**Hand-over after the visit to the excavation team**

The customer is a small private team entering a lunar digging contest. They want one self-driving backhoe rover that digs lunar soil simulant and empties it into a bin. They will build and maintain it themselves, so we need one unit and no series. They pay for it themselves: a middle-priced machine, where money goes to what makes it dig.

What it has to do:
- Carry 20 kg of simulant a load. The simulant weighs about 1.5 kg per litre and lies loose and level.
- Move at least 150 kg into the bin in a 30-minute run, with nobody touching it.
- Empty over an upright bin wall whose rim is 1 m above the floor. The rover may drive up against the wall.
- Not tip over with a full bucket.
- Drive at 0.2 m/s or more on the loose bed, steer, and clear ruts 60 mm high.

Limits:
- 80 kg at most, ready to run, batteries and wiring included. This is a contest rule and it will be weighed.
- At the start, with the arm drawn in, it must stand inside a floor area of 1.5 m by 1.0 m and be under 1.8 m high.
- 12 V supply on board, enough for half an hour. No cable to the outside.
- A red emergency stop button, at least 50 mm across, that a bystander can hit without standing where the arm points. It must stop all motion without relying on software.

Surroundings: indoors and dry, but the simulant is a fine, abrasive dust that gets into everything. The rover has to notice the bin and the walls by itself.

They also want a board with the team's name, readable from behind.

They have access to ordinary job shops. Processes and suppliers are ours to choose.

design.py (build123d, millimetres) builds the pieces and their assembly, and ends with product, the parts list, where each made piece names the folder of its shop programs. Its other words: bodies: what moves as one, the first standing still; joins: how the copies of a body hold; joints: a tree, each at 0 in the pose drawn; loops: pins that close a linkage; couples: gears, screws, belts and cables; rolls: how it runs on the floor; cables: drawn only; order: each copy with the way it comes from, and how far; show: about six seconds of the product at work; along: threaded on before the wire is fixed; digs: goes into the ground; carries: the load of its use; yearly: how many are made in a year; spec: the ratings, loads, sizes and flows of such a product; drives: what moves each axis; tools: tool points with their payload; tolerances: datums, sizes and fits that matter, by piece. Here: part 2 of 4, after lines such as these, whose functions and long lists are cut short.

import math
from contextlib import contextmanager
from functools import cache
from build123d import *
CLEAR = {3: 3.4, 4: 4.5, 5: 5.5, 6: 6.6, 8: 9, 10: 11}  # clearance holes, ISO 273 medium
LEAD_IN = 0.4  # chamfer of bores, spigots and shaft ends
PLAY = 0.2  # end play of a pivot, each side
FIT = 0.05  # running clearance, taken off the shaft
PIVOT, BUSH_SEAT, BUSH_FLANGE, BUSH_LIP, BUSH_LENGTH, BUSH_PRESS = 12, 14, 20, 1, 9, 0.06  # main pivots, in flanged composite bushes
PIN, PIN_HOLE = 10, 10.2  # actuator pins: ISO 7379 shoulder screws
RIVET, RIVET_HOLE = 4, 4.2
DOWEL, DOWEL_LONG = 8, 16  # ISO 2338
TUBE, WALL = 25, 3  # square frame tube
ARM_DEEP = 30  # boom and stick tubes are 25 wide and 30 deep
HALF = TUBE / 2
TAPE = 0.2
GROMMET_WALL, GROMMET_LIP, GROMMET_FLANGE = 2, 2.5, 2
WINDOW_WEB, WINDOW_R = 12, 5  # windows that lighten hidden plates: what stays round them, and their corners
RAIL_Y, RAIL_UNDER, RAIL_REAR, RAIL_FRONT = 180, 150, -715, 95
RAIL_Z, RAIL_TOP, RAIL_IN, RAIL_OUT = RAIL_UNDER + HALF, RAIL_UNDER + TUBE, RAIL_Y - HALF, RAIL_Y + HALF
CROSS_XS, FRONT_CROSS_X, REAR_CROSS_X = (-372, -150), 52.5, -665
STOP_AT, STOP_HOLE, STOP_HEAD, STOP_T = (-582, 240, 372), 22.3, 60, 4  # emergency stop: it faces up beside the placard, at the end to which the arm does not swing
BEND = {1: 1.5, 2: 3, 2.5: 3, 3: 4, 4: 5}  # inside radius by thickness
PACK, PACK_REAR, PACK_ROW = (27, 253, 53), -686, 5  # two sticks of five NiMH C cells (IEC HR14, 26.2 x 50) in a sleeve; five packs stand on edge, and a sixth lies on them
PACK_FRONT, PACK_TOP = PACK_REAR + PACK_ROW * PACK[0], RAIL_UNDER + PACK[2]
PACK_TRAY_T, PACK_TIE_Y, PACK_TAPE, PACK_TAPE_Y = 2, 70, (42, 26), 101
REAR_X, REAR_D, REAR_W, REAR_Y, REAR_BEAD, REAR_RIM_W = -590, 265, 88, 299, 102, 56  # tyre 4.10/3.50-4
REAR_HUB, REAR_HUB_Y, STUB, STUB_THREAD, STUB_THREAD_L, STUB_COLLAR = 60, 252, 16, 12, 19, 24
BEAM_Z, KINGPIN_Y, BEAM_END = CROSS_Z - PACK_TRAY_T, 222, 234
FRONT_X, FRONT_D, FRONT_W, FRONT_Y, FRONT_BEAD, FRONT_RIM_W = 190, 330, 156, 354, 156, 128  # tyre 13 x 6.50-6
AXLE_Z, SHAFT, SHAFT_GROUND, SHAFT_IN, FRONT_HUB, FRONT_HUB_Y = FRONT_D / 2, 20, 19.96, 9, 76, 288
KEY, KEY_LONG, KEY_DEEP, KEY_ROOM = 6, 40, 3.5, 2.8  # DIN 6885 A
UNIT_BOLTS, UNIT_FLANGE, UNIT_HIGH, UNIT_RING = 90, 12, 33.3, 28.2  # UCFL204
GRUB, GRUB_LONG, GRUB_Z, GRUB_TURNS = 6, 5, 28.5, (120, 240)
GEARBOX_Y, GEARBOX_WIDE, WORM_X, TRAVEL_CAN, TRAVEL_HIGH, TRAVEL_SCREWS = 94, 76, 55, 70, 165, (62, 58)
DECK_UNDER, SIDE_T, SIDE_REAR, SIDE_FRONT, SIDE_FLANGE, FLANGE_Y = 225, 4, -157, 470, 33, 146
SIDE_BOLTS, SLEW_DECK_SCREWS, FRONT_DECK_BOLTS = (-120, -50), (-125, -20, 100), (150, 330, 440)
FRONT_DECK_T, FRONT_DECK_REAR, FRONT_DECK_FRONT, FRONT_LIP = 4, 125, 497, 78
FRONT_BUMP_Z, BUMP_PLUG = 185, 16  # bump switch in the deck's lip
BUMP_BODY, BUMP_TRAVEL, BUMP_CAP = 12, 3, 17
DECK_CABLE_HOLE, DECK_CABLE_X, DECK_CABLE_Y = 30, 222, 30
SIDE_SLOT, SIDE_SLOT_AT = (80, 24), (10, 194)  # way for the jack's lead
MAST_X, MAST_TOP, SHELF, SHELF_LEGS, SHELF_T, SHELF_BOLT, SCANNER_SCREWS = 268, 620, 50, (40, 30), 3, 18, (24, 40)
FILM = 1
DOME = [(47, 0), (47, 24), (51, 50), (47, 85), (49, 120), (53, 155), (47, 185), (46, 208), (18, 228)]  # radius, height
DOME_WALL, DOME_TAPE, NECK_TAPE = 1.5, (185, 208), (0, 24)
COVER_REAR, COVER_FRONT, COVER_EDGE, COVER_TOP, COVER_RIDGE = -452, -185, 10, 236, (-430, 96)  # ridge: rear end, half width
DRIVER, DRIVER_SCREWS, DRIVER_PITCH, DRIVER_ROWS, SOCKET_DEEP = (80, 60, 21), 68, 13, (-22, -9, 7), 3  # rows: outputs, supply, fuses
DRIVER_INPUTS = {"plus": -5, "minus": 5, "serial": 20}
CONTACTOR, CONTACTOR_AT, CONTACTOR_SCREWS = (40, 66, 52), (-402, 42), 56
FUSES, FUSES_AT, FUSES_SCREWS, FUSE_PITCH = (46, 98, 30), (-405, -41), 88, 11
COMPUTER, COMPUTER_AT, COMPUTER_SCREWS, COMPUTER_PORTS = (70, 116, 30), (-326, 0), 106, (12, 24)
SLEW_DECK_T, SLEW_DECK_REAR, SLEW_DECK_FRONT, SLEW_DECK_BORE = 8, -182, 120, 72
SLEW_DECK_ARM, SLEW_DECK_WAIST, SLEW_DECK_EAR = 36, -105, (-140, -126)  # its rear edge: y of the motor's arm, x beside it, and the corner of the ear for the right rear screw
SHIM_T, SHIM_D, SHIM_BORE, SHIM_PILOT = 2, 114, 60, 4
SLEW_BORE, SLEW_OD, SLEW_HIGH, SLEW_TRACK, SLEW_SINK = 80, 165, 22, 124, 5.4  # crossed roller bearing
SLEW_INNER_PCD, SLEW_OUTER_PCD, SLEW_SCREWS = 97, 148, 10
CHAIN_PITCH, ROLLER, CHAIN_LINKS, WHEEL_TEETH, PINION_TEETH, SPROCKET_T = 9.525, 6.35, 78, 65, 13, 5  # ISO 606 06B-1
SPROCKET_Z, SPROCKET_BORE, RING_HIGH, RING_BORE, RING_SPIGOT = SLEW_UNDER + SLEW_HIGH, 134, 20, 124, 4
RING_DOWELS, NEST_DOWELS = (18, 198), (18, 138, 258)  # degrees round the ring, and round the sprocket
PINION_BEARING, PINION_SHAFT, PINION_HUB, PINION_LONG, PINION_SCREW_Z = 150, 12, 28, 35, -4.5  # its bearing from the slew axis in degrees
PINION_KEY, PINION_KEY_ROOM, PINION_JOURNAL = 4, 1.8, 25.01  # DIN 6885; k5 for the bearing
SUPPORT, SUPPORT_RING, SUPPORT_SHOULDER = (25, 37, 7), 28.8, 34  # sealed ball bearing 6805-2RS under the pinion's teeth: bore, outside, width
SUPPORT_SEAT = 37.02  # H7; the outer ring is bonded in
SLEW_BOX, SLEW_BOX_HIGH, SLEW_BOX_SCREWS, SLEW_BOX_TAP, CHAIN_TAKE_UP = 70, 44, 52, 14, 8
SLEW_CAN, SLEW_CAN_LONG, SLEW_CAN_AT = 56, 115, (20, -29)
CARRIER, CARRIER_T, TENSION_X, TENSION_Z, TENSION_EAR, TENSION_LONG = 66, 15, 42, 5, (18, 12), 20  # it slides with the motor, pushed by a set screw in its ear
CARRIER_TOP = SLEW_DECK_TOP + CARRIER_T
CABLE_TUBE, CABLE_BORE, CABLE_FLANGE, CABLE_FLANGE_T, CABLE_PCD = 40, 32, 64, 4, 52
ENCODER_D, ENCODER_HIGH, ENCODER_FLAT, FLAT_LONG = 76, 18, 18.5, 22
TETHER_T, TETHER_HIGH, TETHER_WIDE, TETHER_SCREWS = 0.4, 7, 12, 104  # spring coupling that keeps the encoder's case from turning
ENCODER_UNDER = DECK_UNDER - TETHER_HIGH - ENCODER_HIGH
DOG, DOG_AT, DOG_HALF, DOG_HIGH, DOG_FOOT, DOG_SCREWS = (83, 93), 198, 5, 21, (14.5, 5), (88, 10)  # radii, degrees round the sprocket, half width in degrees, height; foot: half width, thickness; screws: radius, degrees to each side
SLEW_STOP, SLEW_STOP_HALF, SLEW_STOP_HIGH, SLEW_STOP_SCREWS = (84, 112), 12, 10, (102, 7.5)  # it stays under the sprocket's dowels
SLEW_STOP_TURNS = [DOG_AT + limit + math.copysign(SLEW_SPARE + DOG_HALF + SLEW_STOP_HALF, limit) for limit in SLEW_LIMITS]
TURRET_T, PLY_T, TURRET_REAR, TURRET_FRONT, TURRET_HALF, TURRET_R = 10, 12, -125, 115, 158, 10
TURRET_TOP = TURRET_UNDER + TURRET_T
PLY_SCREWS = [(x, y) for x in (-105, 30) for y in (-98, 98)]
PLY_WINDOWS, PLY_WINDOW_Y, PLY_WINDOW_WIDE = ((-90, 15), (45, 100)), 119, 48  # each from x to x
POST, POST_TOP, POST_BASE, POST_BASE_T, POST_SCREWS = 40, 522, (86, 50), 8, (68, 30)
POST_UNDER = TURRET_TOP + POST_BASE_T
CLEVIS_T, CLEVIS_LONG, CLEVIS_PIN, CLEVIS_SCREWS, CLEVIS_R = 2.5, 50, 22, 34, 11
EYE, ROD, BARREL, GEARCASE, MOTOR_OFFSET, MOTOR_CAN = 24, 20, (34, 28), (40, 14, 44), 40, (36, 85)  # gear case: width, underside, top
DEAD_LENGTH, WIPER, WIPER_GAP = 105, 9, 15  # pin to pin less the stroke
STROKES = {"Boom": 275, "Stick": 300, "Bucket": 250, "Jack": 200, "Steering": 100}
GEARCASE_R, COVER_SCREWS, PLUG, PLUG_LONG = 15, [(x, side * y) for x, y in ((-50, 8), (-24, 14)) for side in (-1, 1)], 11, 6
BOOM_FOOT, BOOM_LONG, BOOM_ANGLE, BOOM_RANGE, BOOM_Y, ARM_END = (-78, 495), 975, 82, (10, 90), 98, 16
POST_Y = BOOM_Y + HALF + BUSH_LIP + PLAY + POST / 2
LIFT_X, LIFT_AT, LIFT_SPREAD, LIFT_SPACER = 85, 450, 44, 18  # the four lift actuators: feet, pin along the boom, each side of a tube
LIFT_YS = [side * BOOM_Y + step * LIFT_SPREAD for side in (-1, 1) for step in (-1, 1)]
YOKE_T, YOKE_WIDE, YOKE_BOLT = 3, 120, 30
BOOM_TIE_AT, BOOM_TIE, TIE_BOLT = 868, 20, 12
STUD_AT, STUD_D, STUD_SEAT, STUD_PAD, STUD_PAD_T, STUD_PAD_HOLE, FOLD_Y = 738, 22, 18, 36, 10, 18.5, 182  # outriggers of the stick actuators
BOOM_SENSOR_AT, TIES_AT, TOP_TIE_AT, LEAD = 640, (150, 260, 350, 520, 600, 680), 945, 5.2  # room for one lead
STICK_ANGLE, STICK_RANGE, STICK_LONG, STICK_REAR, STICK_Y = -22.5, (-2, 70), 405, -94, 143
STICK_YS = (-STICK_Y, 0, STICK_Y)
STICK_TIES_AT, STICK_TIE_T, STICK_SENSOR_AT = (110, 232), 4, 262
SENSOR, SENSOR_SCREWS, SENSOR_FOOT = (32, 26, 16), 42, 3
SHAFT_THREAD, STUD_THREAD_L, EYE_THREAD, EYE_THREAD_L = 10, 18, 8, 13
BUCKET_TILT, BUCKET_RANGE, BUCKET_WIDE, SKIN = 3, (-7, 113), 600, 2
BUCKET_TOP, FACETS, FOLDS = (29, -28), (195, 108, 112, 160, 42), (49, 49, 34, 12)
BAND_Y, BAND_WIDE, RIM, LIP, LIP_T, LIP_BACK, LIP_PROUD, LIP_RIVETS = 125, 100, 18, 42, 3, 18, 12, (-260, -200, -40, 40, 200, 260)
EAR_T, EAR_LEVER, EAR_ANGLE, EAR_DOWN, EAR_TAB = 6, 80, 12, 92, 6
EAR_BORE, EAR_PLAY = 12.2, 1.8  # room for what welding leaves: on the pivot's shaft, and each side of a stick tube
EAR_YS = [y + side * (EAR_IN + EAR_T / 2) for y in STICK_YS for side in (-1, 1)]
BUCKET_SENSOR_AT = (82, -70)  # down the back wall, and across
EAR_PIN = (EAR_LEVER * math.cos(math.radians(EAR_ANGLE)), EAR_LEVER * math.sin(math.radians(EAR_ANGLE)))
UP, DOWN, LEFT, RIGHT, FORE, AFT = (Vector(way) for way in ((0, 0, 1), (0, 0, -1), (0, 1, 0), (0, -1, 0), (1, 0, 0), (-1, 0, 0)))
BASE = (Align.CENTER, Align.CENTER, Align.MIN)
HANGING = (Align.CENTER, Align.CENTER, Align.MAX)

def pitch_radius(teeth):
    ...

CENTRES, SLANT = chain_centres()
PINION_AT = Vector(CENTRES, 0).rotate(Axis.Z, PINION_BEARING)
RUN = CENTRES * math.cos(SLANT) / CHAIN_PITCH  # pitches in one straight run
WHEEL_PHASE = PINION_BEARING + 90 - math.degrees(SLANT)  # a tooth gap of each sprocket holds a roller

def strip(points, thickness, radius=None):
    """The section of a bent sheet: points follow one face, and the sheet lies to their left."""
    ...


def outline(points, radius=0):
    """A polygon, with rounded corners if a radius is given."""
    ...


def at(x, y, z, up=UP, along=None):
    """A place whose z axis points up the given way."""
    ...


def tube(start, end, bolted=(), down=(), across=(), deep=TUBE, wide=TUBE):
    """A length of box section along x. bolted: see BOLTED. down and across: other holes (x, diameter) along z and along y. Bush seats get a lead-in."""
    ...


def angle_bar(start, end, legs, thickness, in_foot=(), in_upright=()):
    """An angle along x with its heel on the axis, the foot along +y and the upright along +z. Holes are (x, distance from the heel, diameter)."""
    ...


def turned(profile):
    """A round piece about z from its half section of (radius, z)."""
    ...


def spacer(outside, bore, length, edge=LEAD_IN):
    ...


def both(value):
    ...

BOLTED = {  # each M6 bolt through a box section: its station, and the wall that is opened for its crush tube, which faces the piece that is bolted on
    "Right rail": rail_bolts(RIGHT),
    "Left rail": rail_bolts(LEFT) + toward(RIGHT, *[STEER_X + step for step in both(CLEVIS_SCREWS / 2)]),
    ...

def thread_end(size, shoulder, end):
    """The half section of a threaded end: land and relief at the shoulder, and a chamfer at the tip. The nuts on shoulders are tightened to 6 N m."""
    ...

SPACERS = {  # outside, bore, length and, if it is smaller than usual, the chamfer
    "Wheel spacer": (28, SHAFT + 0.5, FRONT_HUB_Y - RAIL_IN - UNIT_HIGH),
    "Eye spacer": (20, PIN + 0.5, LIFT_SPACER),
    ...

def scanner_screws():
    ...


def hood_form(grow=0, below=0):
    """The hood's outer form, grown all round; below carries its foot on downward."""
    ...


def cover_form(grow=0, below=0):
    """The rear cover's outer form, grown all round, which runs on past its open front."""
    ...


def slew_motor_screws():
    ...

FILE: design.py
TENSION_DOWEL = PINION_AT + (TENSION_X, -(TENSION_LONG + DOWEL) / 2)


def ring_sector(inner, outer, half):
    """Part of a ring about the origin, half degrees each side of +x."""
    a, b, c, d = [Vector(radius, 0).rotate(Axis.Z, turn) for radius, turn in ((outer, -half), (outer, half), (inner, half), (inner, -half))]
    with BuildSketch() as sector:
        with BuildLine():
            ThreePointArc(a, (outer, 0), b)
            Line(b, c)
            ThreePointArc(c, (inner, 0), d)
            Line(d, a)
        make_face()
    return sector.sketch


def screw_pair(radius, step):
    return [Rot(0, 0, turn) * Pos(radius, 0) for turn in both(step)]


def dog_screws():
    return [Rot(0, 0, DOG_AT) * place for place in screw_pair(*DOG_SCREWS)]


def slew_stop_screws():
    return [Rot(0, 0, turn) * place for turn in SLEW_STOP_TURNS for place in screw_pair(*SLEW_STOP_SCREWS)]


def make_slew_deck():
    ear_x, ear_y = SLEW_DECK_EAR
    with BuildPart() as deck:
        with BuildSketch():
            add(outline([(SLEW_DECK_FRONT, -RAIL_IN), (SLEW_DECK_FRONT, RAIL_IN), (SLEW_DECK_REAR, RAIL_IN), (SLEW_DECK_REAR, SLEW_DECK_ARM),
                         (SLEW_DECK_WAIST, SLEW_DECK_ARM), (SLEW_DECK_WAIST, ear_y), (ear_x, ear_y), (ear_x, -RAIL_IN)], 8))
            Circle(SLEW_DECK_BORE / 2 + 0.1, mode=Mode.SUBTRACT)
            with Locations(PINION_AT):  # the slots take up the chain's slack
                SlotCenterToCenter(CHAIN_TAKE_UP, PINION_HUB, rotation=90, mode=Mode.SUBTRACT)
            with Locations(*slew_motor_screws()):
                SlotCenterToCenter(CHAIN_TAKE_UP, CLEAR[6], rotation=90, mode=Mode.SUBTRACT)
        extrude(amount=SLEW_DECK_T)
        with PolarLocations(SLEW_INNER_PCD / 2, SLEW_SCREWS):
            Hole(CLEAR[5] / 2)
        with GridLocations(0, TETHER_SCREWS, 1, 2):
            Hole(2)  # tapped M4
        with Locations(*slew_stop_screws()):
            Hole(3)  # tapped M6
        with Locations(TENSION_DOWEL):
            Hole(DOWEL / 2)
        with Locations(*[(x, y) for x in SLEW_DECK_SCREWS for y in both(FLANGE_Y)]):
            Hole(3)  # tapped M6
    return deck.part


def bearing_shim_profile():
    """One pilot sits in the deck, and the other centres the bearing's inner ring."""
    bore, low, high, top = SHIM_BORE / 2, (SLEW_DECK_BORE - FIT) / 2, (SLEW_BORE - FIT) / 2, SHIM_T + SHIM_PILOT
    return [(bore, -SHIM_PILOT), (low - LEAD_IN, -SHIM_PILOT), (low, LEAD_IN - SHIM_PILOT), (low, 0), (SHIM_D / 2, 0), (SHIM_D / 2, SHIM_T),
            (high, SHIM_T), (high, top - LEAD_IN), (high - LEAD_IN, top), (bore, top)]


def make_bearing_shim():
    with BuildPart() as shim:
        add(turned(bearing_shim_profile()))
        with PolarLocations(SLEW_INNER_PCD / 2, SLEW_SCREWS):
            Hole(CLEAR[5] / 2)
    return shim.part


def make_pinion_carrier():
    """Holds the pinion's bearing 15 under the chain. The chain's greatest pull, 1520 N, puts 2.1 kN on the bearing (3 kN static) and bends the motor's shaft with 75 MPa."""
    with BuildPart() as carrier:
        with BuildSketch():
            RectangleRounded(CARRIER, CARRIER, 7)
            with Locations((TENSION_X - 2, 0)):
                RectangleRounded(TENSION_EAR[0], TENSION_EAR[1], 1)
        extrude(amount=CARRIER_T)
        with Locations((0, 0, CARRIER_T)):
            CounterBoreHole(SUPPORT_SHOULDER / 2, SUPPORT_SEAT / 2, SUPPORT[2])
            CounterSinkHole(SUPPORT_SHOULDER / 2, SUPPORT_SEAT / 2 + LEAD_IN, CARRIER_T, 90)
        with GridLocations(SLEW_BOX_SCREWS, SLEW_BOX_SCREWS, 2, 2):
            Hole(CLEAR[6] / 2)
        with Locations(at(TENSION_X, 0, TENSION_Z, LEFT)):
            Hole(3)  # tapped M6
    return carrier.part


def tooth_gap(teeth):
    """On +x: the radius of the roller's seat, which lies on the pitch circle, and both ends of the straight flank at +y."""
    pitch, seat, half = pitch_radius(teeth), 0.52 * ROLLER, math.radians(64 - 45 / teeth)
    root = (pitch - seat * math.cos(half), seat * math.sin(half))
    return seat, root, (root[0] + 6 * math.sin(half), root[1] + 6 * math.cos(half))


def tip_radius(teeth):
    return pitch_radius(teeth) + 0.2 * ROLLER


def sprocket_outline(teeth, phase=0):
    seat, root, tip = tooth_gap(teeth)
    with BuildSketch() as gap:
        with BuildLine():
            ThreePointArc(root, (pitch_radius(teeth) - seat, 0), (root[0], -root[1]))
            Polyline((root[0], -root[1]), (tip[0], -tip[1]), tip, root)
        make_face()
    with BuildSketch() as wheel:
        Circle(tip_radius(teeth))
        with PolarLocations(0, teeth, phase):
            add(gap.sketch, mode=Mode.SUBTRACT)
    return wheel.sketch


def nest_dowels():
    """They stand round the bearing's outer ring and centre the sprocket on it."""
    return [Rot(0, 0, turn) * Pos((SLEW_OD + DOWEL + FIT) / 2, 0) for turn in NEST_DOWELS]


def ring_dowels():
    """They set the turret plate on its ring."""
    return [Rot(0, 0, turn) * Pos(SLEW_OUTER_PCD / 2, 0) for turn in RING_DOWELS]


def make_slew_sprocket():
    with BuildPart() as sprocket:
        with BuildSketch():
            add(sprocket_outline(WHEEL_TEETH, WHEEL_PHASE))
            Circle(SPROCKET_BORE / 2 + 0.15, mode=Mode.SUBTRACT)
        extrude(amount=SPROCKET_T)
        with PolarLocations(SLEW_OUTER_PCD / 2, SLEW_SCREWS):
            Hole(CLEAR[5] / 2)
        with Locations(*dog_screws()):
            Hole(2.5)  # tapped M5
        with Locations(*nest_dowels()):
            Hole(DOWEL / 2)
    return sprocket.part


def make_slew_dog():
    """Hangs under the sprocket, inside the chain. The motor's peak presses it on a stop with 1.7 kN, which bends its foot with 140 MPa."""
    with BuildPart() as dog:
        for half, high in (DOG_FOOT, (DOG_HALF, DOG_HIGH)):
            with BuildSketch():
                add(ring_sector(*DOG, half))
            extrude(amount=-high)
        with Locations(*screw_pair(*DOG_SCREWS)):
            Hole(CLEAR[5] / 2)
    return dog.part


def make_slew_stop():
    with BuildPart() as block:
        with BuildSketch():
            add(ring_sector(*SLEW_STOP, SLEW_STOP_HALF))
        extrude(amount=SLEW_STOP_HIGH)
        with Locations(*screw_pair(*SLEW_STOP_SCREWS)):
            Hole(CLEAR[6] / 2)
    return block.part


def slew_pinion_profile():
    """The blank: teeth from z = 0 up, and below them the hub, whose journal runs in the carrier's bearing and stiffens the motor's shaft."""
    bore, journal, low, shoulder = PINION_SHAFT / 2, PINION_JOURNAL / 2, SPROCKET_T - PINION_LONG, CARRIER_TOP - SPROCKET_Z
    return [(bore + LEAD_IN, low), (journal - LEAD_IN, low), (journal, low + LEAD_IN), (journal, shoulder), (PINION_HUB / 2, shoulder), (PINION_HUB / 2, 0),
            (tip_radius(PINION_TEETH), 0), (tip_radius(PINION_TEETH), SPROCKET_T), (bore, SPROCKET_T), (bore, low + LEAD_IN)]


def make_slew_pinion():
    with BuildPart() as pinion:
        add(turned(slew_pinion_profile()))
        with BuildSketch():
            Circle(tip_radius(PINION_TEETH) + 1)
            add(sprocket_outline(PINION_TEETH), mode=Mode.SUBTRACT)
        extrude(amount=SPROCKET_T, mode=Mode.SUBTRACT)
        Box(PINION_SHAFT / 2 + PINION_KEY_ROOM, PINION_KEY, 2 * PINION_LONG, align=(Align.MIN, Align.CENTER, Align.CENTER), mode=Mode.SUBTRACT)
        with Locations(at(0, PINION_HUB / 2, PINION_SCREW_Z, LEFT)):
            Hole(2.5, PINION_HUB / 2 - 2)  # tapped M5
    return pinion.part


def turret_ring_profile():
    """Its spigot centres the sprocket."""
    bore, spigot, out = RING_BORE / 2, SPROCKET_BORE / 2, SLEW_OD / 2
    return [(bore, -RING_SPIGOT), (spigot - LEAD_IN, -RING_SPIGOT), (spigot, LEAD_IN - RING_SPIGOT), (spigot, 0), (out, 0),
            (out, RING_HIGH - 1), (out - 1, RING_HIGH), (bore, RING_HIGH)]


def make_turret_ring():
    with BuildPart() as ring:
        add(turned(turret_ring_profile()))
        with PolarLocations(SLEW_OUTER_PCD / 2, SLEW_SCREWS):
            Hole(CLEAR[5] / 2)
        with Locations(*ring_dowels()):
            Hole(DOWEL / 2)
    return ring.part


def cable_tube_profile():
    """Hangs from the turret plate, leads the harness through the bearing and turns the encoder."""
    bore, out, low = CABLE_BORE / 2, (CABLE_TUBE - FIT) / 2, ENCODER_UNDER - TURRET_TOP
    return [(bore + 1, low), (out - 1, low), (out, low + 1), (out, 0), (CABLE_FLANGE / 2, 0), (CABLE_FLANGE / 2, CABLE_FLANGE_T),
            (bore + 1, CABLE_FLANGE_T), (bore, CABLE_FLANGE_T - 1), (bore, low + 1)]


def make_cable_tube():
    with BuildPart() as guide:
        add(turned(cable_tube_profile()))
        with Locations((0, ENCODER_FLAT, ENCODER_UNDER - TURRET_TOP)):  # the flat that turns the encoder
            Box(CABLE_TUBE, WALL, FLAT_LONG, align=(Align.CENTER, Align.MIN, Align.MIN), mode=Mode.SUBTRACT)
        with GridLocations(CABLE_PCD, 0, 2, 1):
            Hole(CLEAR[4] / 2)
    return guide.part


# ---- Turret


def turret_outline():
    with BuildSketch() as plan:
        with Locations(((TURRET_REAR + TURRET_FRONT) / 2, 0)):
            RectangleRounded(TURRET_FRONT - TURRET_REAR, 2 * TURRET_HALF, TURRET_R)
    return plan.sketch


def post_base_screws():
    return [(BOOM_FOOT[0] + dx, y + dy) for y in both(POST_Y) for dx in both(POST_SCREWS[0] / 2) for dy in both(POST_SCREWS[1] / 2)]


def post_base_dowels():
    return [(BOOM_FOOT[0] + dx, y) for y in both(POST_Y) for dx in both(POST_SCREWS[0] / 2)]


def lift_clevis_screws():
    return [(LIFT_X + dx, y) for y in LIFT_YS for dx in both(CLEVIS_SCREWS / 2)]


def make_turret_plate():
    with BuildPart() as plate:
        with BuildSketch():
            add(turret_outline())
            Circle(CABLE_TUBE / 2 + 0.1, mode=Mode.SUBTRACT)
        extrude(amount=TURRET_T)
        with Locations(*post_base_screws(), *lift_clevis_screws()):
            Hole(3)  # tapped M6
        with PolarLocations(SLEW_OUTER_PCD / 2, SLEW_SCREWS):
            Hole(2.5)  # tapped M5
        with GridLocations(CABLE_PCD, 0, 2, 1):
            Hole(2)  # tapped M4
        with Locations(*PLY_SCREWS):
            Hole(CLEAR[4] / 2)
        with Locations(*post_base_dowels()):
            Hole(DOWEL / 2)
        with Locations(*ring_dowels()):
            Hole(DOWEL / 2)
    return plate.part


def make_turret_board():
    with BuildPart() as board:
        with BuildSketch():
            add(turret_outline())
            Circle(SLEW_OD / 2 + 0.5, mode=Mode.SUBTRACT)
            for rear, front in PLY_WINDOWS:
                with Locations(*[((rear + front) / 2, y) for y in both(PLY_WINDOW_Y)]):
                    RectangleRounded(front - rear, PLY_WINDOW_WIDE, WINDOW_R, mode=Mode.SUBTRACT)
        extrude(amount=PLY_T)
        with Locations(*PLY_SCREWS):
            Hole(1.5)  # pilots
    return board.part


def make_boom_post():
    return tube(0, POST_TOP - POST_UNDER, across=[(BOOM_FOOT[1] - POST_UNDER, PIVOT)], deep=POST, wide=POST)


def make_post_base():
    """The post is TIG welded to it all round. It takes 145 N m with the loaded boom right down.
    The post's pivot hole is reamed after welding. The dowel holes are reamed together with the turret plate's, with a bar through both pivots to keep them in line."""
    with BuildPart() as base:
        with BuildSketch():
            RectangleRounded(*POST_BASE, 6)
        extrude(amount=POST_BASE_T)
        with GridLocations(*POST_SCREWS, 2, 2):
            Hole(CLEAR[6] / 2)
        with GridLocations(POST_SCREWS[0], 0, 2, 1):
            Hole(DOWEL / 2)
    return base.part


# ---- Boom


def boom_tube(piece, outward, sensor_holes=()):
    across = [(0, BUSH_SEAT), (LIFT_AT, PIN_HOLE), (STUD_AT, PIVOT), (BOOM_LONG, BUSH_SEAT), *sensor_holes]
    with BuildPart() as boom:
        add(tube(-ARM_END, BOOM_LONG + ARM_END, BOLTED[piece], across=across, deep=ARM_DEEP))
        with Locations(at(STUD_AT, outward.Y * HALF, 0, outward)):
            CounterSinkHole(STUD_SEAT / 2, STUD_SEAT / 2 + LEAD_IN, WALL + 1, 90)
    return boom.part


def make_right_boom_tube():
    return boom_tube("Right boom tube", RIGHT)


def make_left_boom_tube():
    return boom_tube("Left boom tube", LEFT, [(BOOM_SENSOR_AT + x, CLEAR[4]) for x in both(SENSOR_SCREWS / 2)])


def make_boom_yoke():
    """Lies on a boom tube's front face and carries the outer ends of the pin for two lift actuators, which is at the origin."""
    wide, web, top = YOKE_WIDE / 2, -ARM_DEEP / 2 - YOKE_T, YOKE_BOLT + 14
    with BuildPart() as yoke:
        with BuildSketch(Plane.YZ):
            add(strip([(-wide, 14), (-wide, web), (wide, web), (wide, 14)], YOKE_T))
        extrude(amount=top, both=True)
        with BuildSketch(Plane.XZ) as cheek:
            add(outline([(14, web), (top, web), (top, 14), (-14, 14), (-14, -9), (14, -9)]))
            fillet(cheek.vertices().group_by(Axis.Y)[-1], 8)
        extrude(amount=wide, both=True, mode=Mode.INTERSECT)
        with Locations(Rot(90, 0, 0)):
            Hole(PIN_HOLE / 2)
        with Locations((YOKE_BOLT, 0)):
            Hole(CLEAR[6] / 2)
    return yoke.part


def make_boom_tie():
    return angle_bar(*both(BOOM_Y + HALF), (BOOM_TIE, BOOM_TIE), WALL, [(y, TIE_BOLT, CLEAR[6]) for y in both(BOOM_Y)])


def make_stud_pad():
    with BuildPart() as pad:
        with BuildSketch():
            RectangleRounded(STUD_PAD, ARM_DEEP, 3)
        extrude(amount=STUD_PAD_T)
        Hole(STUD_PAD_HOLE / 2)
    return pad.part


def fold_stud_profile():
    """From the pad's face: a thick shank through the boom tube's outer wall, which the nut draws against the inner one, the outrigger, and the journal for the actuator's eye."""
    spigot, shank, journal = (PIVOT - FIT) / 2, (STUD_SEAT - FIT) / 2, (PIN - FIT) / 2
    seat, shoulder = WALL - STUD_PAD_T - TUBE, FOLD_Y - EYE / 2 - PLAY - BOOM_Y - HALF - STUD_PAD_T
    inner, outer = seat - WALL + 0.5, shoulder + EYE + 2 * PLAY
    return [*thread_end(SHAFT_THREAD, inner, inner - STUD_THREAD_L)[::-1], (spigot - LEAD_IN, inner), (spigot, inner + LEAD_IN), (spigot, seat),
            (shank - LEAD_IN, seat), (shank, seat + LEAD_IN), (shank, 0), (STUD_D / 2, 0),
            (STUD_D / 2, shoulder - 2), (STUD_D / 2 - 2, shoulder), (journal, shoulder), (journal, outer), *thread_end(EYE_THREAD, outer, outer + EYE_THREAD_L)]


def make_fold_stud():
    return turned(fold_stud_profile())


def apex_shaft_profile():
    shank, shoulder = (PIVOT - FIT) / 2, STICK_Y + HALF + PLAY
    half = [(shank, shoulder - LEAD_IN), (shank - LEAD_IN, shoulder), *thread_end(EYE_THREAD, shoulder, shoulder + EYE_THREAD_L)]
    return [(r, -z) for r, z in half[::-1]] + half


def make_apex_shaft():
    return turned(apex_shaft_profile())


def make_long_apex_spacer():
    return spacer(*SPACERS["Long apex spacer"])


def make_short_apex_spacer():
    return spacer(*SPACERS["Short apex spacer"])


# ---- Stick


def make_stick_tube():
    across = [(0, PIVOT), (STICK_LONG, BUSH_SEAT), *[(STICK_SENSOR_AT + x, CLEAR[4]) for x in both(SENSOR_SCREWS / 2)]]
    return tube(STICK_REAR, STICK_LONG + ARM_END, BOLTED["Stick tube"], across=across, deep=ARM_DEEP)


def make_stick_tie():
    with BuildPart() as tie:
        with BuildSketch():
            RectangleRounded(TUBE, 2 * (STICK_Y + HALF), 2)
        extrude(amount=STICK_TIE_T)
        with Locations(*[(0, y) for y in STICK_YS]):
            Hole(CLEAR[6] / 2)
    return tie.part


def bucket_shaft_profile():
    """The bucket's pivot, whose ends carry the rods of the stick actuators."""
    shank, journal, shoulder = (PIVOT - FIT) / 2, (PIN - FIT) / 2, FOLD_Y - EYE / 2 - PLAY
    outer = shoulder + EYE + 2 * PLAY
    half = [(shank, shoulder - LEAD_IN), (shank - LEAD_IN, shoulder), (journal, shoulder), (journal, outer), *thread_end(EYE_THREAD, outer, outer + EYE_THREAD_L)]
    return [(r, -z) for r, z in half[::-1]] + half


def make_bucket_shaft():
    return turned(bucket_shaft_profile())


def make_bucket_spacer():
    return spacer(*SPACERS["Bucket spacer"])


# ---- Bucket: its origin is the pivot, and the back wall is upright


def bucket_corners():
    """The outer skin, from the top of the back wall round to the lip."""
    corners, heading = [Vector(*BUCKET_TOP)], Vector(0, -1)
    for length, fold in zip(FACETS, (*FOLDS, 0)):
        corners.append(corners[-1] + heading * length)
        heading = heading.rotate(Axis.Z, -fold)
    return corners


def on_facet(facet, along, y, out=0):
    """A place on the outside of a facet, with z pointing outward and x toward the lip."""
    start, end = bucket_corners()[facet:facet + 2]
    way = (end - start).normalized()
    normal = way.rotate(Axis.Z, 90)
    point = start + way * along + normal * out
    return Plane((point.X, y, point.Y), x_dir=(way.X, 0, way.Y), z_dir=(normal.X, 0, normal.Y)).location


def band_rivets(y):
    return [on_facet(facet, along, y + dy, SKIN) for facet, along in ((0, 150), (2, 56), (3, 125)) for dy in both(BAND_WIDE / 2 - 14)]


def lip_rivets():
    return [on_facet(4, FACETS[4] - LIP_BACK, y, LIP_T) for y in LIP_RIVETS]


def rim_rivets():
    """Round a side plate, in the middle of its rim: (x, z)."""
    corners = bucket_corners()
    stations = [(0, 0.3), (0, 0.8), (1, 0.5), (2, 0.5), (3, 0.3), (3, 0.8), (5, 0.25), (5, 0.5), (5, 0.75)]
    edges = list(zip(corners, corners[1:] + corners[:1]))
    return [edges[k][0] + (edges[k][1] - edges[k][0]) * share + (edges[k][1] - edges[k][0]).normalized().rotate(Axis.Z, -90) * (RIM / 2 + 1) for k, share in stations]


def bucket_sensor_place():
    return on_facet(0, *BUCKET_SENSOR_AT)


def make_bucket_shell():
    with BuildPart() as shell:
        with BuildSketch(Plane.XZ):
            add(strip([tuple(p) for p in bucket_corners()[::-1]], SKIN))
        extrude(amount=BUCKET_WIDE / 2 - SKIN, both=True)
        with Locations(*band_rivets(-BAND_Y), *band_rivets(BAND_Y), *lip_rivets()):
            Hole(RIVET_HOLE / 2, 3 * SKIN)
        with Locations(bucket_sensor_place()):
            with GridLocations(SENSOR_SCREWS, 0, 2, 1):
                Hole(CLEAR[4] / 2, SKIN)
        with Locations(*[on_facet(0, 0, y) for y in EAR_YS]):  # notches that set the ears
            Box(2 * EAR_TAB, EAR_T + 2 * PLAY, 2 * SKIN, mode=Mode.SUBTRACT)
    return shell.part


def make_bucket_band():
    corners = bucket_corners()
    start, end = corners[0] + Vector(0, -EAR_DOWN - 20), corners[-1] + (corners[-2] - corners[-1]).normalized() * (LIP - LIP_PROUD + 1)
    with BuildPart() as band:
        with BuildSketch(Plane.XZ):
            add(strip([tuple(p) for p in (start, *corners[1:-1], end)], SKIN, BEND[SKIN] + SKIN))
        extrude(amount=BAND_WIDE / 2, both=True)
        with Locations(*band_rivets(0)):
            Hole(RIVET_HOLE / 2, SKIN)
    return band.part


def bucket_side_outline():
    corners = bucket_corners()
    with BuildSketch() as side:
        add(outline(corners))
        fillet([side.vertices().sort_by_distance(p)[0] for p in corners[1:-1]], BEND[SKIN] + SKIN)
    return side.sketch


def make_bucket_side():
    with BuildPart() as side:
        with BuildSketch():
            add(bucket_side_outline())
        extrude(amount=SKIN)
        with Locations(*rim_rivets()):
            Hole(RIVET_HOLE / 2)
    return side.part


def make_bucket_rim():
    with BuildPart() as rim:
        with BuildSketch():
            add(bucket_side_outline())
            add(offset(outline(bucket_corners()), -RIM, kind=Kind.INTERSECTION, mode=Mode.PRIVATE), mode=Mode.SUBTRACT)
        extrude(amount=SKIN)
        with Locations(*rim_rivets()):
            Hole(RIVET_HOLE / 2)
    return rim.part


def lip_section():
    """Across the bevelled strip: x toward the edge, from the line of its rivets. It lies outside the shell with its flat face to the soil, and so cuts the way for shell and bands."""
    edge = LIP_BACK + LIP_PROUD
    return [(edge - LIP, 0), (edge, 0), (edge, 0.8), (edge - 6, LIP_T), (edge - LIP, LIP_T)]


LIP_HALF = BUCKET_WIDE / 2 + SKIN


def make_bucket_lip():
    with BuildPart() as lip:
        with BuildSketch():
            add(outline(lip_section()))
        extrude(amount=LIP_HALF, both=True)
        with Locations(*[Pos(0, 0, y) * Rot(90, 0, 0) for y in LIP_RIVETS]):
            Hole(RIVET_HOLE / 2)
    return lip.part


def make_bucket_beam():
    return tube(*both(BUCKET_WIDE / 2 - SKIN), across=[(0, 3)])  # vented for welding


def make_bucket_ear():
    """Straddles the back wall and its beam, with a tab in the wall's notch. All six are welded on two jig rods through their holes."""
    wall, top = BUCKET_TOP
    inner = wall - SKIN - TUBE
    with BuildPart() as ear:
        with BuildSketch():
            add(outline([(-16, 0), (-16, top - TUBE), (inner, top - TUBE), (inner, top), (wall - SKIN, top), (wall - SKIN, top - EAR_TAB), (wall, top - EAR_TAB),
                         (wall, top - EAR_DOWN), (wall + 14, top - EAR_DOWN), (EAR_PIN[0] + 12, EAR_PIN[1] - 5), (EAR_PIN[0] - 2, EAR_PIN[1] + 12.5), (-2, 15.5)]))
            Circle(16)
            with Locations(EAR_PIN):
                Circle(13)
        extrude(amount=EAR_T / 2, both=True)
        Hole(EAR_BORE / 2)
        with Locations(EAR_PIN):
            Hole(PIN_HOLE / 2)
    return ear.part


# ---- Bought units


def tyre(diameter, width, bead, rim_width, rows, count, knob):
    """About z, with its middle on z = 0. rows: (z, radius of the knobs' crown, their tilt); every other row is staggered."""
    crown = diameter / 2 - knob[2]
    flank = [(bead / 2, rim_width / 2), (bead / 2 + 14, rim_width / 2), (bead / 2 + 22, width / 2 - 6), ((crown + bead / 2) / 2 + 6, width / 2),
             (crown - 19, width / 2 - 3), (crown - 4, width / 2 - 19)]
    with BuildPart() as part:
        with BuildSketch(Plane.XZ):
            with BuildLine():
                Line(*flank[:2])
                Spline(*flank[1:], (crown, 0), tangents=((0.5, 1), (0, -1)))
                Line((crown, 0), (crown - 6, 0))
                Spline((crown - 6, 0), *[(r - 4, z - 5) for r, z in flank[:2:-1]], (bead / 2 + 14, rim_width / 2 - 8), tangents=((0, 1), (-1, -0.5)))
                Polyline((bead / 2 + 14, rim_width / 2 - 8), (bead / 2, rim_width / 2 - 8), flank[0])
            make_face()
            mirror(about=Plane.XZ)
        revolve(axis=Axis.Z)
        knobs = [Rot(0, 0, (n + k % 2 / 2) * 360 / count) * Pos(radius, 0, z) * Rot(0, 90 - tilt, 0) for k, (z, radius, tilt) in enumerate(rows) for n in range(count)]
        with Locations(*knobs):
            Box(knob[0], knob[1], knob[2] + 3, align=HANGING)
    return part.part


def make_front_tyre():
    crown = FRONT_D / 2 - 0.3
    half = [(19, crown - 0.3, 1), (38, crown - 1.2, 4), (57, crown - 4.5, 17), (72, crown - 16, 52)]
    rows = [(-z, r, -tilt) for z, r, tilt in half[::-1]] + [(0, crown, 0)] + half
    return tyre(FRONT_D, FRONT_W, FRONT_BEAD, FRONT_RIM_W, rows, 36, (14, 19, 6))


def make_rear_tyre():
    crown = REAR_D / 2 - 0.3
    half = [(15, crown - 1.5, 9), (29, crown - 6, 28), (40, crown - 17, 60)]
    rows = [(-z, r, -tilt) for z, r, tilt in half[::-1]] + [(0, crown, 0)] + half
    return tyre(REAR_D, REAR_W, REAR_BEAD, REAR_RIM_W, rows, 36, (10, 13, 5))


def rim(bead, width, flange, disc, hub, hub_ends, bore, bolt_circle):
    """A two-part pressed rim about z, outer face at +z: barrel with flanges, disc at z = disc, hub, four bolts and the valve."""
    seat, edge = bead / 2, width / 2
    with BuildPart() as part:
        with BuildSketch(Plane.XZ):
            add(outline([(seat, -edge), (seat, edge), (seat + flange, edge), (seat + flange, edge + 2), (seat + flange - 4, edge + 3), (seat + 1, edge + 2.5), (seat - 2, edge - 1),
                         (seat - 2, disc + 12), (seat - 12, disc + 2), (hub / 2, disc + 2), (hub / 2, hub_ends[1]), (bore / 2, hub_ends[1]), (bore / 2, hub_ends[0]),
                         (hub / 2, hub_ends[0]), (hub / 2, disc - 2), (seat - 2, disc - 2), (seat - 2, 1 - edge), (seat + 1, -edge - 2.5), (seat + flange, -edge - 2), (seat + flange, -edge)]))
        revolve(axis=Axis.Z)
        with BuildSketch(Plane.XY.offset(disc)):
            with PolarLocations(bolt_circle / 2, 4, 45):
                RegularPolygon(7, 6)
        extrude(amount=8, both=True)
        with Locations(Pos(0, seat - 13, disc) * Rot(15, 0, 0)):
            Cylinder(4, 30, align=BASE)
    return part.part


def make_front_rim():
    ends = (FRONT_HUB_Y - FRONT_Y, FRONT_HUB_Y + FRONT_HUB - FRONT_Y)
    with BuildPart() as part:
        add(rim(FRONT_BEAD, FRONT_RIM_W, 14, 0, 42, ends, SHAFT, 76))
        Box(SHAFT / 2 + KEY_ROOM, KEY + 0.04, 2 * FRONT_W, align=(Align.MIN, Align.CENTER, Align.CENTER), mode=Mode.SUBTRACT)  # keyway
    return part.part


def make_rear_rim():
    return rim(REAR_BEAD, REAR_RIM_W, 13, 2, 40, (REAR_HUB_Y - REAR_Y + 1, REAR_HUB_Y + REAR_HUB - REAR_Y - 1), 35, 62)


def make_rear_wheel_bearings():
    """Two sealed ball bearings with the spacer tube between them."""
    start, end = REAR_HUB_Y - REAR_Y, REAR_HUB_Y + REAR_HUB - REAR_Y
    return turned([(STUB / 2, start), (11, start), (11, start + 1), (17.5, start + 1), (17.5, start + 12), (11, start + 12), (11, end - 12), (17.5, end - 12),
                   (17.5, end - 1), (11, end - 1), (11, end), (STUB / 2, end)])


def make_bearing_housing():
    """UCFL204 with its outer ring."""
    with BuildPart() as housing:
        with BuildSketch():
            add(outline([(-49, -10.5), (-12, -27.5), (12, -27.5), (49, -10.5), (49, 10.5), (12, 27.5), (-12, 27.5), (-49, 10.5)]))
            Circle(30)
            with GridLocations(UNIT_BOLTS, 0, 2, 1):
                Circle(11.5)
        extrude(amount=UNIT_FLANGE)
        with Locations((0, 0, UNIT_FLANGE)):
            Cone(28, 27, 13.5, align=BASE)
        Cylinder(25.8, 6.5, align=BASE, mode=Mode.SUBTRACT)
        Hole(UNIT_RING / 2 + 0.05)
        with Locations((0, 0, 15)):
            Cylinder(18.05, 8.1, mode=Mode.SUBTRACT)  # the balls' track
        with GridLocations(UNIT_BOLTS, 0, 2, 1):
            Hole(6)
    return housing.part


def make_bearing_insert():
    """The inner ring, with the row of balls drawn as one ridge."""
    with BuildPart() as ring:
        with Locations((0, 0, UNIT_HIGH)):
            Cylinder(UNIT_RING / 2, 31, align=HANGING)
        with Locations((0, 0, 15)):
            Cylinder(18, 8)
        Hole(SHAFT / 2)
        with Locations(*grub_screws()):
            Hole(GRUB / 2, GRUB_LONG + 1)  # tapped M6
    return ring.part


def grub_screws():
    return [Rot(0, 0, turn) * Pos(SHAFT / 2 + GRUB_LONG, 0, GRUB_Z) * Rot(0, 90, 0) for turn in GRUB_TURNS]


def make_travel_motor():
    """Worm gearbox about the y axis, with the motor and its encoder standing on top."""
    top = DECK_UNDER - AXLE_Z
    with BuildPart() as case:
        with BuildSketch(Plane.XZ):
            Circle(52)
            with Locations((WORM_X - 8, 5)):
                RectangleRounded(66, 2 * top - 20, 8)
        extrude(amount=GEARBOX_WIDE / 2 - 3, both=True)
        with Locations((WORM_X, 0, top)):
            Box(GEARBOX_WIDE + 2, GEARBOX_WIDE, 14, align=HANGING)
            with GridLocations(*TRAVEL_SCREWS, 2, 2):
                Hole(3, 14)  # tapped M6
            Cylinder(TRAVEL_CAN / 2, TRAVEL_HIGH - 25, align=BASE)
            Cylinder(22, TRAVEL_HIGH, align=BASE)
        with Locations(Rot(90, 0, 0)):
            Hole(17.55)
            Cylinder(40.05, 20.1, mode=Mode.SUBTRACT)
    return case.part


def make_travel_output():
    """The worm wheel on its hollow, keyed shaft."""
    with BuildPart() as output:
        with Locations(Rot(90, 0, 0)):
            Cylinder(17.5, GEARBOX_WIDE)
            Cylinder(40, 20)
            Hole(SHAFT / 2)
        Box(SHAFT / 2 + KEY_ROOM, GEARBOX_WIDE, KEY + 0.04, align=(Align.MIN, Align.CENTER, Align.CENTER), mode=Mode.SUBTRACT)
    return output.part


def make_key():
    with BuildPart() as key:
        with BuildSketch():
            SlotOverall(KEY_LONG, KEY)
        extrude(amount=KEY)
    return key.part


def make_slew_motor():
    """Hangs under the deck, about its output shaft, with the motor toward +x."""
    with BuildPart() as case:
        with BuildSketch():
            RectangleRounded(SLEW_BOX, SLEW_BOX, 7)
        extrude(amount=-SLEW_BOX_HIGH)
        with Locations(at(SLEW_BOX / 2, *SLEW_CAN_AT, FORE)):
            Cylinder(SLEW_CAN / 2, SLEW_CAN_LONG, align=BASE)
        fillet(case.edges().sort_by(Axis.X)[-1], 6)
        with GridLocations(SLEW_BOX_SCREWS, SLEW_BOX_SCREWS, 2, 2):
            Hole(3, SLEW_BOX_TAP)  # tapped M6
        Hole(PINION_SHAFT / 2 + 0.05, 30)
        with Locations((0, 0, -24)):
            Cylinder(18.05, 12.1, mode=Mode.SUBTRACT)
    return case.part


def make_slew_motor_shaft():
    """With its worm wheel and its 4 mm key."""
    end = SPROCKET_Z + SPROCKET_T - DECK_UNDER
    with BuildPart() as shaft:
        with Locations((0, 0, -24)):
            Cylinder(18, 12)
            Cylinder(PINION_SHAFT / 2, end + 24, align=BASE)
        with Locations((PINION_SHAFT / 2 - 0.5, 0, end - 12)):
            Box(PINION_KEY, PINION_KEY - 0.02, 20)
    return shaft.part


def make_pinion_bearing_inner():
    return washer(SUPPORT[0], SUPPORT_RING, SUPPORT[2])


def make_pinion_bearing_outer():
    """With the balls and seals."""
    return spacer(SUPPORT[1], SUPPORT_RING + 0.1, SUPPORT[2], 0.3)


def chain_pins():
    """With the large sprocket at the origin and the pinion on +x."""
    wheel, pinion, slant = pitch_radius(WHEEL_TEETH), pitch_radius(PINION_TEETH), math.degrees(SLANT)
    wrap, pins = PINION_TEETH * (0.5 - slant / 180), []
    for link in range(CHAIN_LINKS):
        if link < RUN:
            pins.append(Vector(link * CHAIN_PITCH, wheel).rotate(Axis.Z, -slant))
        elif link < RUN + wrap:
            pins.append(Vector(CENTRES, 0) + Vector(0, pinion).rotate(Axis.Z, -slant - (link - RUN) * 360 / PINION_TEETH))
        elif link < 2 * RUN + wrap:
            pins.append(Vector((2 * RUN + wrap - link) * CHAIN_PITCH, -wheel).rotate(Axis.Z, slant))
        else:
            pins.append(Vector(0, -wheel).rotate(Axis.Z, slant - (link - 2 * RUN - wrap) * 360 / WHEEL_TEETH))
    return pins

def make_slew_chain():
    pins = chain_pins()
    links = [Location((p + q) / 2, (0, 0, math.degrees(math.atan2(q.Y - p.Y, q.X - p.X)))) for p, q in zip(pins, pins[1:] + pins[:1])]
    with BuildPart() as chain:
        for rise, thick, plates in ((2.86, 1.4, links[::2]), (4.3, 1.05, links[1::2])):  # inner and outer plates
            with BuildSketch(Plane.XY.offset(rise), Plane.XY.offset(-rise - thick)):
                with Locations(*plates):
                    SlotCenterToCenter(CHAIN_PITCH, 8.26)
            extrude(amount=thick)
        with Locations(*pins):
            add(turned([(0, -6.5), (1.64, -6.5), (1.64, -2.86), (ROLLER / 2, -2.86), (ROLLER / 2, 2.86), (1.64, 2.86), (1.64, 6.5), (0, 6.5)]))
    return chain.part


def slew_track(inner):
    """The face between the rings of the slew bearing; the rollers are drawn as a ridge on the inner one."""
    track, mid, roller = SLEW_TRACK / 2 + (-0.05 if inner else 0.05), SLEW_HIGH / 2, 6.2
    return [(track, 0), (track, mid - roller), (track + roller, mid), (track, mid + roller), (track, SLEW_HIGH)]


def make_slew_inner_ring():
    with BuildPart() as ring:
        add(turned([(SLEW_BORE / 2, 0), *slew_track(True), (SLEW_BORE / 2, SLEW_HIGH)]))
        with PolarLocations(SLEW_INNER_PCD / 2, SLEW_SCREWS):
            Hole(2.5)  # tapped M5
    return ring.part


def make_slew_outer_ring():
    with BuildPart() as ring:
        add(turned([(SLEW_OD / 2, 0), *slew_track(False), (SLEW_OD / 2, SLEW_HIGH)]))
        with Locations(Rot(180, 0, 0)):
            with PolarLocations(SLEW_OUTER_PCD / 2, SLEW_SCREWS):
                CounterBoreHole(CLEAR[5] / 2, 4.75, SLEW_SINK)
    return ring.part


def make_slew_encoder():
    with BuildPart() as case:
        Cylinder(ENCODER_D / 2, ENCODER_HIGH, align=BASE)
        Hole(24.05)
        with Locations((0, 0, ENCODER_HIGH / 2)):
            Cylinder(26.05, 6.1, mode=Mode.SUBTRACT)
    return case.part


def make_encoder_coupling():
    """A spring strip on top of the case. It holds the case from turning and lets it ride on the cable tube, which may run 0.5 out."""
    knee, foot, end, rise = ENCODER_D / 2, ENCODER_D / 2 + TETHER_HIGH, TETHER_SCREWS / 2 + 6, TETHER_HIGH - TETHER_T
    with BuildPart() as coupling:
        with BuildSketch(Plane.YZ):
            add(strip([(-end, rise), (-foot, rise), (-knee, 0), (knee, 0), (foot, rise), (end, rise)], TETHER_T, 1))
        extrude(amount=TETHER_WIDE / 2, both=True)
        Cylinder(ENCODER_D / 2 - 4, TETHER_T, align=BASE)
        Hole(26)
        with GridLocations(0, TETHER_SCREWS, 1, 2):
            Hole(CLEAR[4] / 2)
    return coupling.part


def make_slew_encoder_rotor():
    """Its bore has a flat."""
    mid = ENCODER_HIGH / 2
    with BuildPart() as rotor:
        add(turned([(CABLE_TUBE / 2, 1), (24, 1), (24, mid - 3), (26, mid - 3), (26, mid + 3), (24, mid + 3), (24, ENCODER_HIGH), (CABLE_TUBE / 2, ENCODER_HIGH)]))
        with Locations((0, ENCODER_FLAT + FIT, 1)):
            Box(CABLE_TUBE / 2, 2, ENCODER_HIGH - 1, align=(Align.CENTER, Align.MIN, Align.MIN))
    return rotor.part


def barrel_section():
    with BuildSketch() as section:
        RectangleRounded(*BARREL, 8)
    return section.sketch


def actuator_socket():
    """On the gear case's corner by the motor, with z pointing outward."""
    wide, under, top = GEARCASE
    outward = Vector(-1, -1).normalized()
    return at(*(Vector(GEARCASE_R - wide / 2 - MOTOR_OFFSET, GEARCASE_R - wide / 2, (under + top) / 2 - 2) + outward * GEARCASE_R), outward, UP)


def keyed_socket():
    """The recess for a five-pin plug, which its flat lets in one way only."""
    with BuildPart() as recess:
        Cylinder(4, SOCKET_DEEP, align=HANGING)
        split(bisect_by=Plane.YZ.offset(3.2), keep=Keep.BOTTOM)
    return recess.part


def actuator(stroke, eye_turn=0):
    """Rear pin at the origin, along y unless the eye is turned; the rod points to +z and the motor lies at -x."""
    wide, under, top = GEARCASE
    end = DEAD_LENGTH + stroke - WIPER_GAP - WIPER
    with BuildPart() as case:
        with BuildSketch(Plane.XY.offset(under)):
            with Locations((-MOTOR_OFFSET / 2, 0)):
                RectangleRounded(MOTOR_OFFSET + wide, wide, GEARCASE_R)
        extrude(amount=top - under)
        fillet(case.edges().group_by(Axis.Z)[0], 3)
        with BuildSketch(Plane.XY.offset(top - 9)):  # the gasket of the gear cover
            with Locations((-MOTOR_OFFSET / 2, 0)):
                RectangleRounded(MOTOR_OFFSET + wide + 2, wide + 2, GEARCASE_R + 1)
                RectangleRounded(MOTOR_OFFSET + wide - 1.2, wide - 1.2, GEARCASE_R - 0.6, mode=Mode.SUBTRACT)
        extrude(amount=0.8, mode=Mode.SUBTRACT)
        with Locations(*[at(x, y, under, DOWN) for x, y in COVER_SCREWS]):
            Hole(2.8, 2)
            with Locations((0, 0, -2)):
                Cone(2.4, 1.8, 1.8, align=BASE)  # the heads of the cover's screws
        with Locations(actuator_socket()):
            Cylinder(PLUG / 2, 2 * PLUG_LONG)
            with Locations((0, 0, PLUG_LONG)):
                add(keyed_socket(), mode=Mode.SUBTRACT)
        with Locations((-MOTOR_OFFSET, 0, top)):
            Cylinder(MOTOR_CAN[0] / 2 - 0.5, MOTOR_CAN[1], align=BASE)
        with Locations((-MOTOR_OFFSET, 0, top + MOTOR_CAN[1])):
            Cylinder(MOTOR_CAN[0] / 2, 8, align=HANGING)  # end bell
        fillet(case.edges().sort_by(Axis.Z)[-1], 2.5)
        with BuildSketch(Plane.XY.offset(top)):
            add(barrel_section())
        extrude(amount=end - top)
        with Locations((0, 0, end)):
            Hole(ROD / 2 + 0.05, end - top)
        with BuildSketch(Plane.XZ.rotated((0, 0, eye_turn))):
            Circle(11)
            Rectangle(22, under, align=(Align.CENTER, Align.MIN))
            Circle(PIN_HOLE / 2, mode=Mode.SUBTRACT)
        extrude(amount=EYE / 2, both=True)
    return case.part


def actuator_rod(stroke):
    """Its pin is at the origin, along y."""
    with BuildPart() as rod:
        Cylinder(ROD / 2, DEAD_LENGTH + stroke - GEARCASE[2] - 2, align=HANGING)
        Cylinder(EYE / 2, EYE)
        chamfer(rod.edges().sort_by(Axis.Z)[-1], 3)
        with Locations(Rot(90, 0, 0)):
            Hole(PIN_HOLE / 2)
    return rod.part


def actuator_cap():
    """The end cap with the rod's wiper."""
    with BuildPart() as cap:
        with BuildSketch():
            add(barrel_section())
            Circle(ROD / 2 + 0.05, mode=Mode.SUBTRACT)
        extrude(amount=WIPER)
    return cap.part


def make_boom_actuator():
    return actuator(STROKES["Boom"])


def make_stick_actuator():
    return actuator(STROKES["Stick"], 90)


def make_bucket_actuator():
    return actuator(STROKES["Bucket"])


def make_jack_actuator():
    return actuator(STROKES["Jack"], 90)


def make_steering_actuator():
    return actuator(STROKES["Steering"])


def make_bush():
    outside = (BUSH_SEAT + BUSH_PRESS) / 2
    return turned([(PIVOT / 2, BUSH_LIP), (BUSH_FLANGE / 2, BUSH_LIP), (BUSH_FLANGE / 2, 0), (outside, 0), (outside, BUSH_LIP - BUSH_LENGTH + 0.8),
                   (outside - 0.4, BUSH_LIP - BUSH_LENGTH), (PIVOT / 2, BUSH_LIP - BUSH_LENGTH)])


def grommet(long, wide, panel):
    """Lines a hole or slot in a panel, whose middle is z = 0."""
    with BuildPart() as ring:
        for grow, half, mode in ((GROMMET_LIP, panel / 2 + GROMMET_FLANGE, Mode.ADD), (GROMMET_LIP + 1, panel / 2, Mode.SUBTRACT), (0, panel / 2, Mode.ADD), (-GROMMET_WALL, panel + GROMMET_FLANGE, Mode.SUBTRACT)):
            with BuildSketch():  # flanges, groove, neck and bore
                if long > wide:
                    SlotOverall(long + 2 * grow, wide + 2 * grow)
                else:
                    Circle(wide / 2 + grow)
            extrude(amount=half, both=True, mode=mode)
    return ring.part


def make_deck_grommet():
    return grommet(DECK_CABLE_HOLE, DECK_CABLE_HOLE, FRONT_DECK_T)


def make_side_grommet():
    return grommet(*SIDE_SLOT, SIDE_T)


def make_battery_pack():
    with BuildPart() as pack:
        with BuildSketch(Plane.XZ):
            RectangleRounded(PACK[0], PACK[2], 13)
        extrude(amount=PACK[1] / 2, both=True)
        fillet(pack.edges().group_by(Axis.Y)[0] + pack.edges().group_by(Axis.Y)[-1], 3)
    return pack.part


def cable_tie(points, width, radius, head=9):
    """Drawn tight round the outline, in the xz plane, with its head midway between the last two points."""
    with BuildPart() as tie:
        with BuildSketch(Plane.XZ):
            add(outline(points, radius))
            offset(amount=1.2)
            with Locations((Vector(*points[-1]) + Vector(*points[-2])) / 2):
                Rectangle(head, head)
            add(outline(points, radius), mode=Mode.SUBTRACT)
        extrude(amount=width / 2, both=True)
    return tie.part


def make_battery_tie():
    low, under, top, corner = BEAM_Z - HALF, RAIL_UNDER - PACK_TRAY_T - 1, PACK_TOP + PACK[0], 7.5
    return cable_tie([(PACK_REAR, under), (REAR_CROSS_X - HALF - 1, low), (REAR_X + HALF + 1, low), (PACK_FRONT, under), (PACK_FRONT, top - corner), (PACK_FRONT - corner, top),
                      (PACK_FRONT - PACK[2] + corner, top), (PACK_REAR + corner, PACK_TOP), (PACK_REAR, PACK_TOP - corner)], 7.6, 0.5)


def bundle_tie(width, depth):
    """Round a box section and the two layers of leads on its back."""
    wide, deep = width / 2 + 0.2, depth / 2
    top, half = deep + 2 * LEAD + 0.2, 1.5 * LEAD + 0.2
    return cable_tie([(-wide, deep), (-wide, -deep), (wide, -deep), (wide, deep), (half, top), (-half, top)], 4.8, 0.2)


def make_harness_tie():
    return bundle_tie(TUBE, ARM_DEEP)


def make_post_tie():
    return bundle_tie(POST, POST)


def make_loom_tie():
    """Drawn tight round the four leads that run free up to the apex."""
    half = LEAD - 0.3
    return cable_tie([(-half, -half), (half, -half), (half, half), (-half, half)], 2.5, 2.5, 5)


def flanged_unit(size, pitch, turn=0, screw=3):
    """A case with a 3 mm base plate, which has a hole for a screw at each end."""
    long, wide = (size[0], size[1]) if turn == 0 else (size[1], size[0])
    with BuildPart() as unit:
        with Locations(Rot(0, 0, turn)):
            Box(long, wide, SENSOR_FOOT, align=BASE)
            Box(pitch - 10, wide, size[2], align=BASE)
            with GridLocations(pitch, 0, 2, 1):
                Hole(CLEAR[screw] / 2)
    return unit.part


def driver_unit(channels):
    """H-bridges on a heat sink. From its inner edge outward: a keyed socket for each channel, the supply and the serial line, a blade fuse for each channel, and fins."""
    outputs, inputs, fuses = DRIVER_ROWS
    with BuildPart() as driver:
        add(flanged_unit(DRIVER, DRIVER_SCREWS))
        with Locations((0, outputs, DRIVER[2])):
            with GridLocations(DRIVER_PITCH, 0, channels, 1):
                add(keyed_socket(), mode=Mode.SUBTRACT)
        with Locations(*[(x, inputs, DRIVER[2]) for x in DRIVER_INPUTS.values()]):
            add(keyed_socket(), mode=Mode.SUBTRACT)
        with Locations((0, fuses, DRIVER[2])):
            with GridLocations(DRIVER_PITCH, 0, channels, 1):
                Box(4, 11, 6, align=BASE)
        with Locations((0, DRIVER[1] / 2, DRIVER[2])):
            with GridLocations(8, 0, 6, 1):
                Box(4, 28, 20, mode=Mode.SUBTRACT)
    return driver.part


def make_motor_driver():
    return driver_unit(3)


def make_actuator_driver():
    return driver_unit(4)


def make_contactor():
    with BuildPart() as contactor:
        add(flanged_unit((*CONTACTOR[:2], CONTACTOR[2] - 12), CONTACTOR_SCREWS, 90))
        with GridLocations(0, 26, 1, 2):
            Cylinder(3, CONTACTOR[2], align=BASE)  # main studs
    return contactor.part


def make_fuse_block():
    with BuildPart() as block:
        add(flanged_unit((*FUSES[:2], FUSES[2] - 12), FUSES_SCREWS, 90))
        with GridLocations(0, FUSE_PITCH, 1, 7):
            Box(19, 5, FUSES[2], align=BASE)  # six blade fuses of 15 A and one of 3 A
    return block.part


def make_computer():
    with BuildPart() as computer:
        add(flanged_unit(COMPUTER, COMPUTER_SCREWS, 90))
        with Locations((COMPUTER_PORTS[0], 0, COMPUTER[2])):
            with GridLocations(0, COMPUTER_PORTS[1], 1, 3):
                Box(8, 15, 6)  # supply and USB sockets
    return computer.part


def make_tilt_sensor():
    return flanged_unit((SENSOR_SCREWS + 10, *SENSOR[1:]), SENSOR_SCREWS, screw=4)


def make_scanner():
    with BuildPart() as scanner:
        with BuildSketch():
            RectangleRounded(SHELF, SHELF, 4)
        extrude(amount=40)
        Cone(24, 20, 72, align=BASE)  # the turning mirror's window
        with Locations(*scanner_screws()):
            Cylinder(1.5, 8, align=BASE, mode=Mode.SUBTRACT)  # tapped M3
    return scanner.part


def make_bump_switch():
    """Its ribbed plug is pressed into a rail's end, or into the front deck's lip; z points outward."""
    with BuildPart() as body:
        Box(TUBE - 2 * WALL + 0.08, TUBE - 2 * WALL + 0.08, BUMP_PLUG, align=HANGING)
        with BuildSketch():
            RectangleRounded(TUBE + 1, TUBE + 1, 4)
        extrude(amount=BUMP_BODY)
        with Locations((0, 0, 0), (0, 0, -BUMP_TRAVEL)):  # room for the stem, at rest and pressed
            add(bump_stem(), mode=Mode.SUBTRACT)
    return body.part


def bump_stem():
    with BuildPart() as stem:
        Box(10, 10, BUMP_BODY + BUMP_TRAVEL, align=BASE)
        Box(14, 14, 3, align=BASE)
    return stem.part


def make_bump_button():
    with BuildPart() as button:
        add(bump_stem())
        with BuildSketch(Plane.XY.offset(BUMP_BODY + BUMP_TRAVEL)):
            RectangleRounded(TUBE, TUBE, 5)
        extrude(amount=BUMP_CAP)
        fillet(button.edges().group_by(Axis.Z)[-1], 4)
    return button.part


def make_stop_button():
    """The panel's face is z = 0."""
    with BuildPart() as body:
        Cylinder(14.75, 11, align=BASE)
        Cylinder(11, 14, align=HANGING)
    return body.part


def make_stop_head():
    with BuildPart() as head:
        with Locations((0, 0, 20)):
            Cylinder(STOP_HEAD / 2, 19, align=BASE)
        fillet(head.edges().sort_by(Axis.Z)[-1], 10)
        with Locations((0, 0, 11)):
            Cylinder(9, 10, align=BASE)
    return head.part


def make_stop_contacts():
    """Fixing ring and two normally closed contact blocks, behind the panel."""
    with BuildPart() as contacts:
        with Locations((0, 0, -STOP_T)):
            Cylinder(14.5, 16, align=HANGING)
            Hole(11, 11)
        with Locations((0, 0, -20)):
            Box(20, 38, 27, align=HANGING)
    return contacts.part




def make_hood_tape():
    """Two bands round the hood, a ring under its neck, and strips over its roof and down its corners."""
    with BuildPart() as laid:
        for low, high in ((308, 338), (408, 446), (486, 504)):
            with Locations((MAST_X, 0, low)):
                Box(500, 500, high - low, align=BASE)
        with Locations((0, 0, 320)):
            for x, wide in ((222, 44), (300, 28), (405, 40)):
                with Locations((x, 0, 90 if x == 300 else 0)):
                    with GridLocations(0, 260, 1, 2):
                        Box(wide, 140 if x == 300 else 70, 80 if x == 300 else 100, align=BASE)
            with Locations((222, 0, 100)):
                Box(44, 90, 76, align=BASE)
        add(hood_form(TAPE + 0.05), mode=Mode.INTERSECT)
        add(hood_form(0.05), mode=Mode.SUBTRACT)
    return laid.part


def dome_band(heights):
    low, high = [(r, z) for r, z in DOME if z in heights]
    return turned([low, high, (high[0] + TAPE, high[1]), (low[0] + TAPE, low[1])])


def make_dome_tape():
    return dome_band(DOME_TAPE)


def make_neck_tape():
    return dome_band(NECK_TAPE)


def make_cover_tape():
    """Over the cover's flange and down the side of the rail."""
    with BuildPart() as laid:
        with BuildSketch(Plane.YZ):
            add(outline([(-5, 0), (0, 0), (0, -10), (TAPE, -10), (TAPE, TAPE), (-5, TAPE)]))
        extrude(amount=(COVER_FRONT - COVER_REAR) / 2, both=True)
    return laid.part


def make_arch_tape():
    """Round the cover's open front."""
    with BuildPart() as laid:
        with Locations((COVER_FRONT, 0, RAIL_TOP + FILM + 0.1)):
            Box(26, 2 * RAIL_OUT, COVER_TOP, align=(Align.MAX, Align.CENTER, Align.MIN))
        add(cover_form(TAPE + 0.02), mode=Mode.INTERSECT)
        add(cover_form(0.02), mode=Mode.SUBTRACT)
    return laid.part
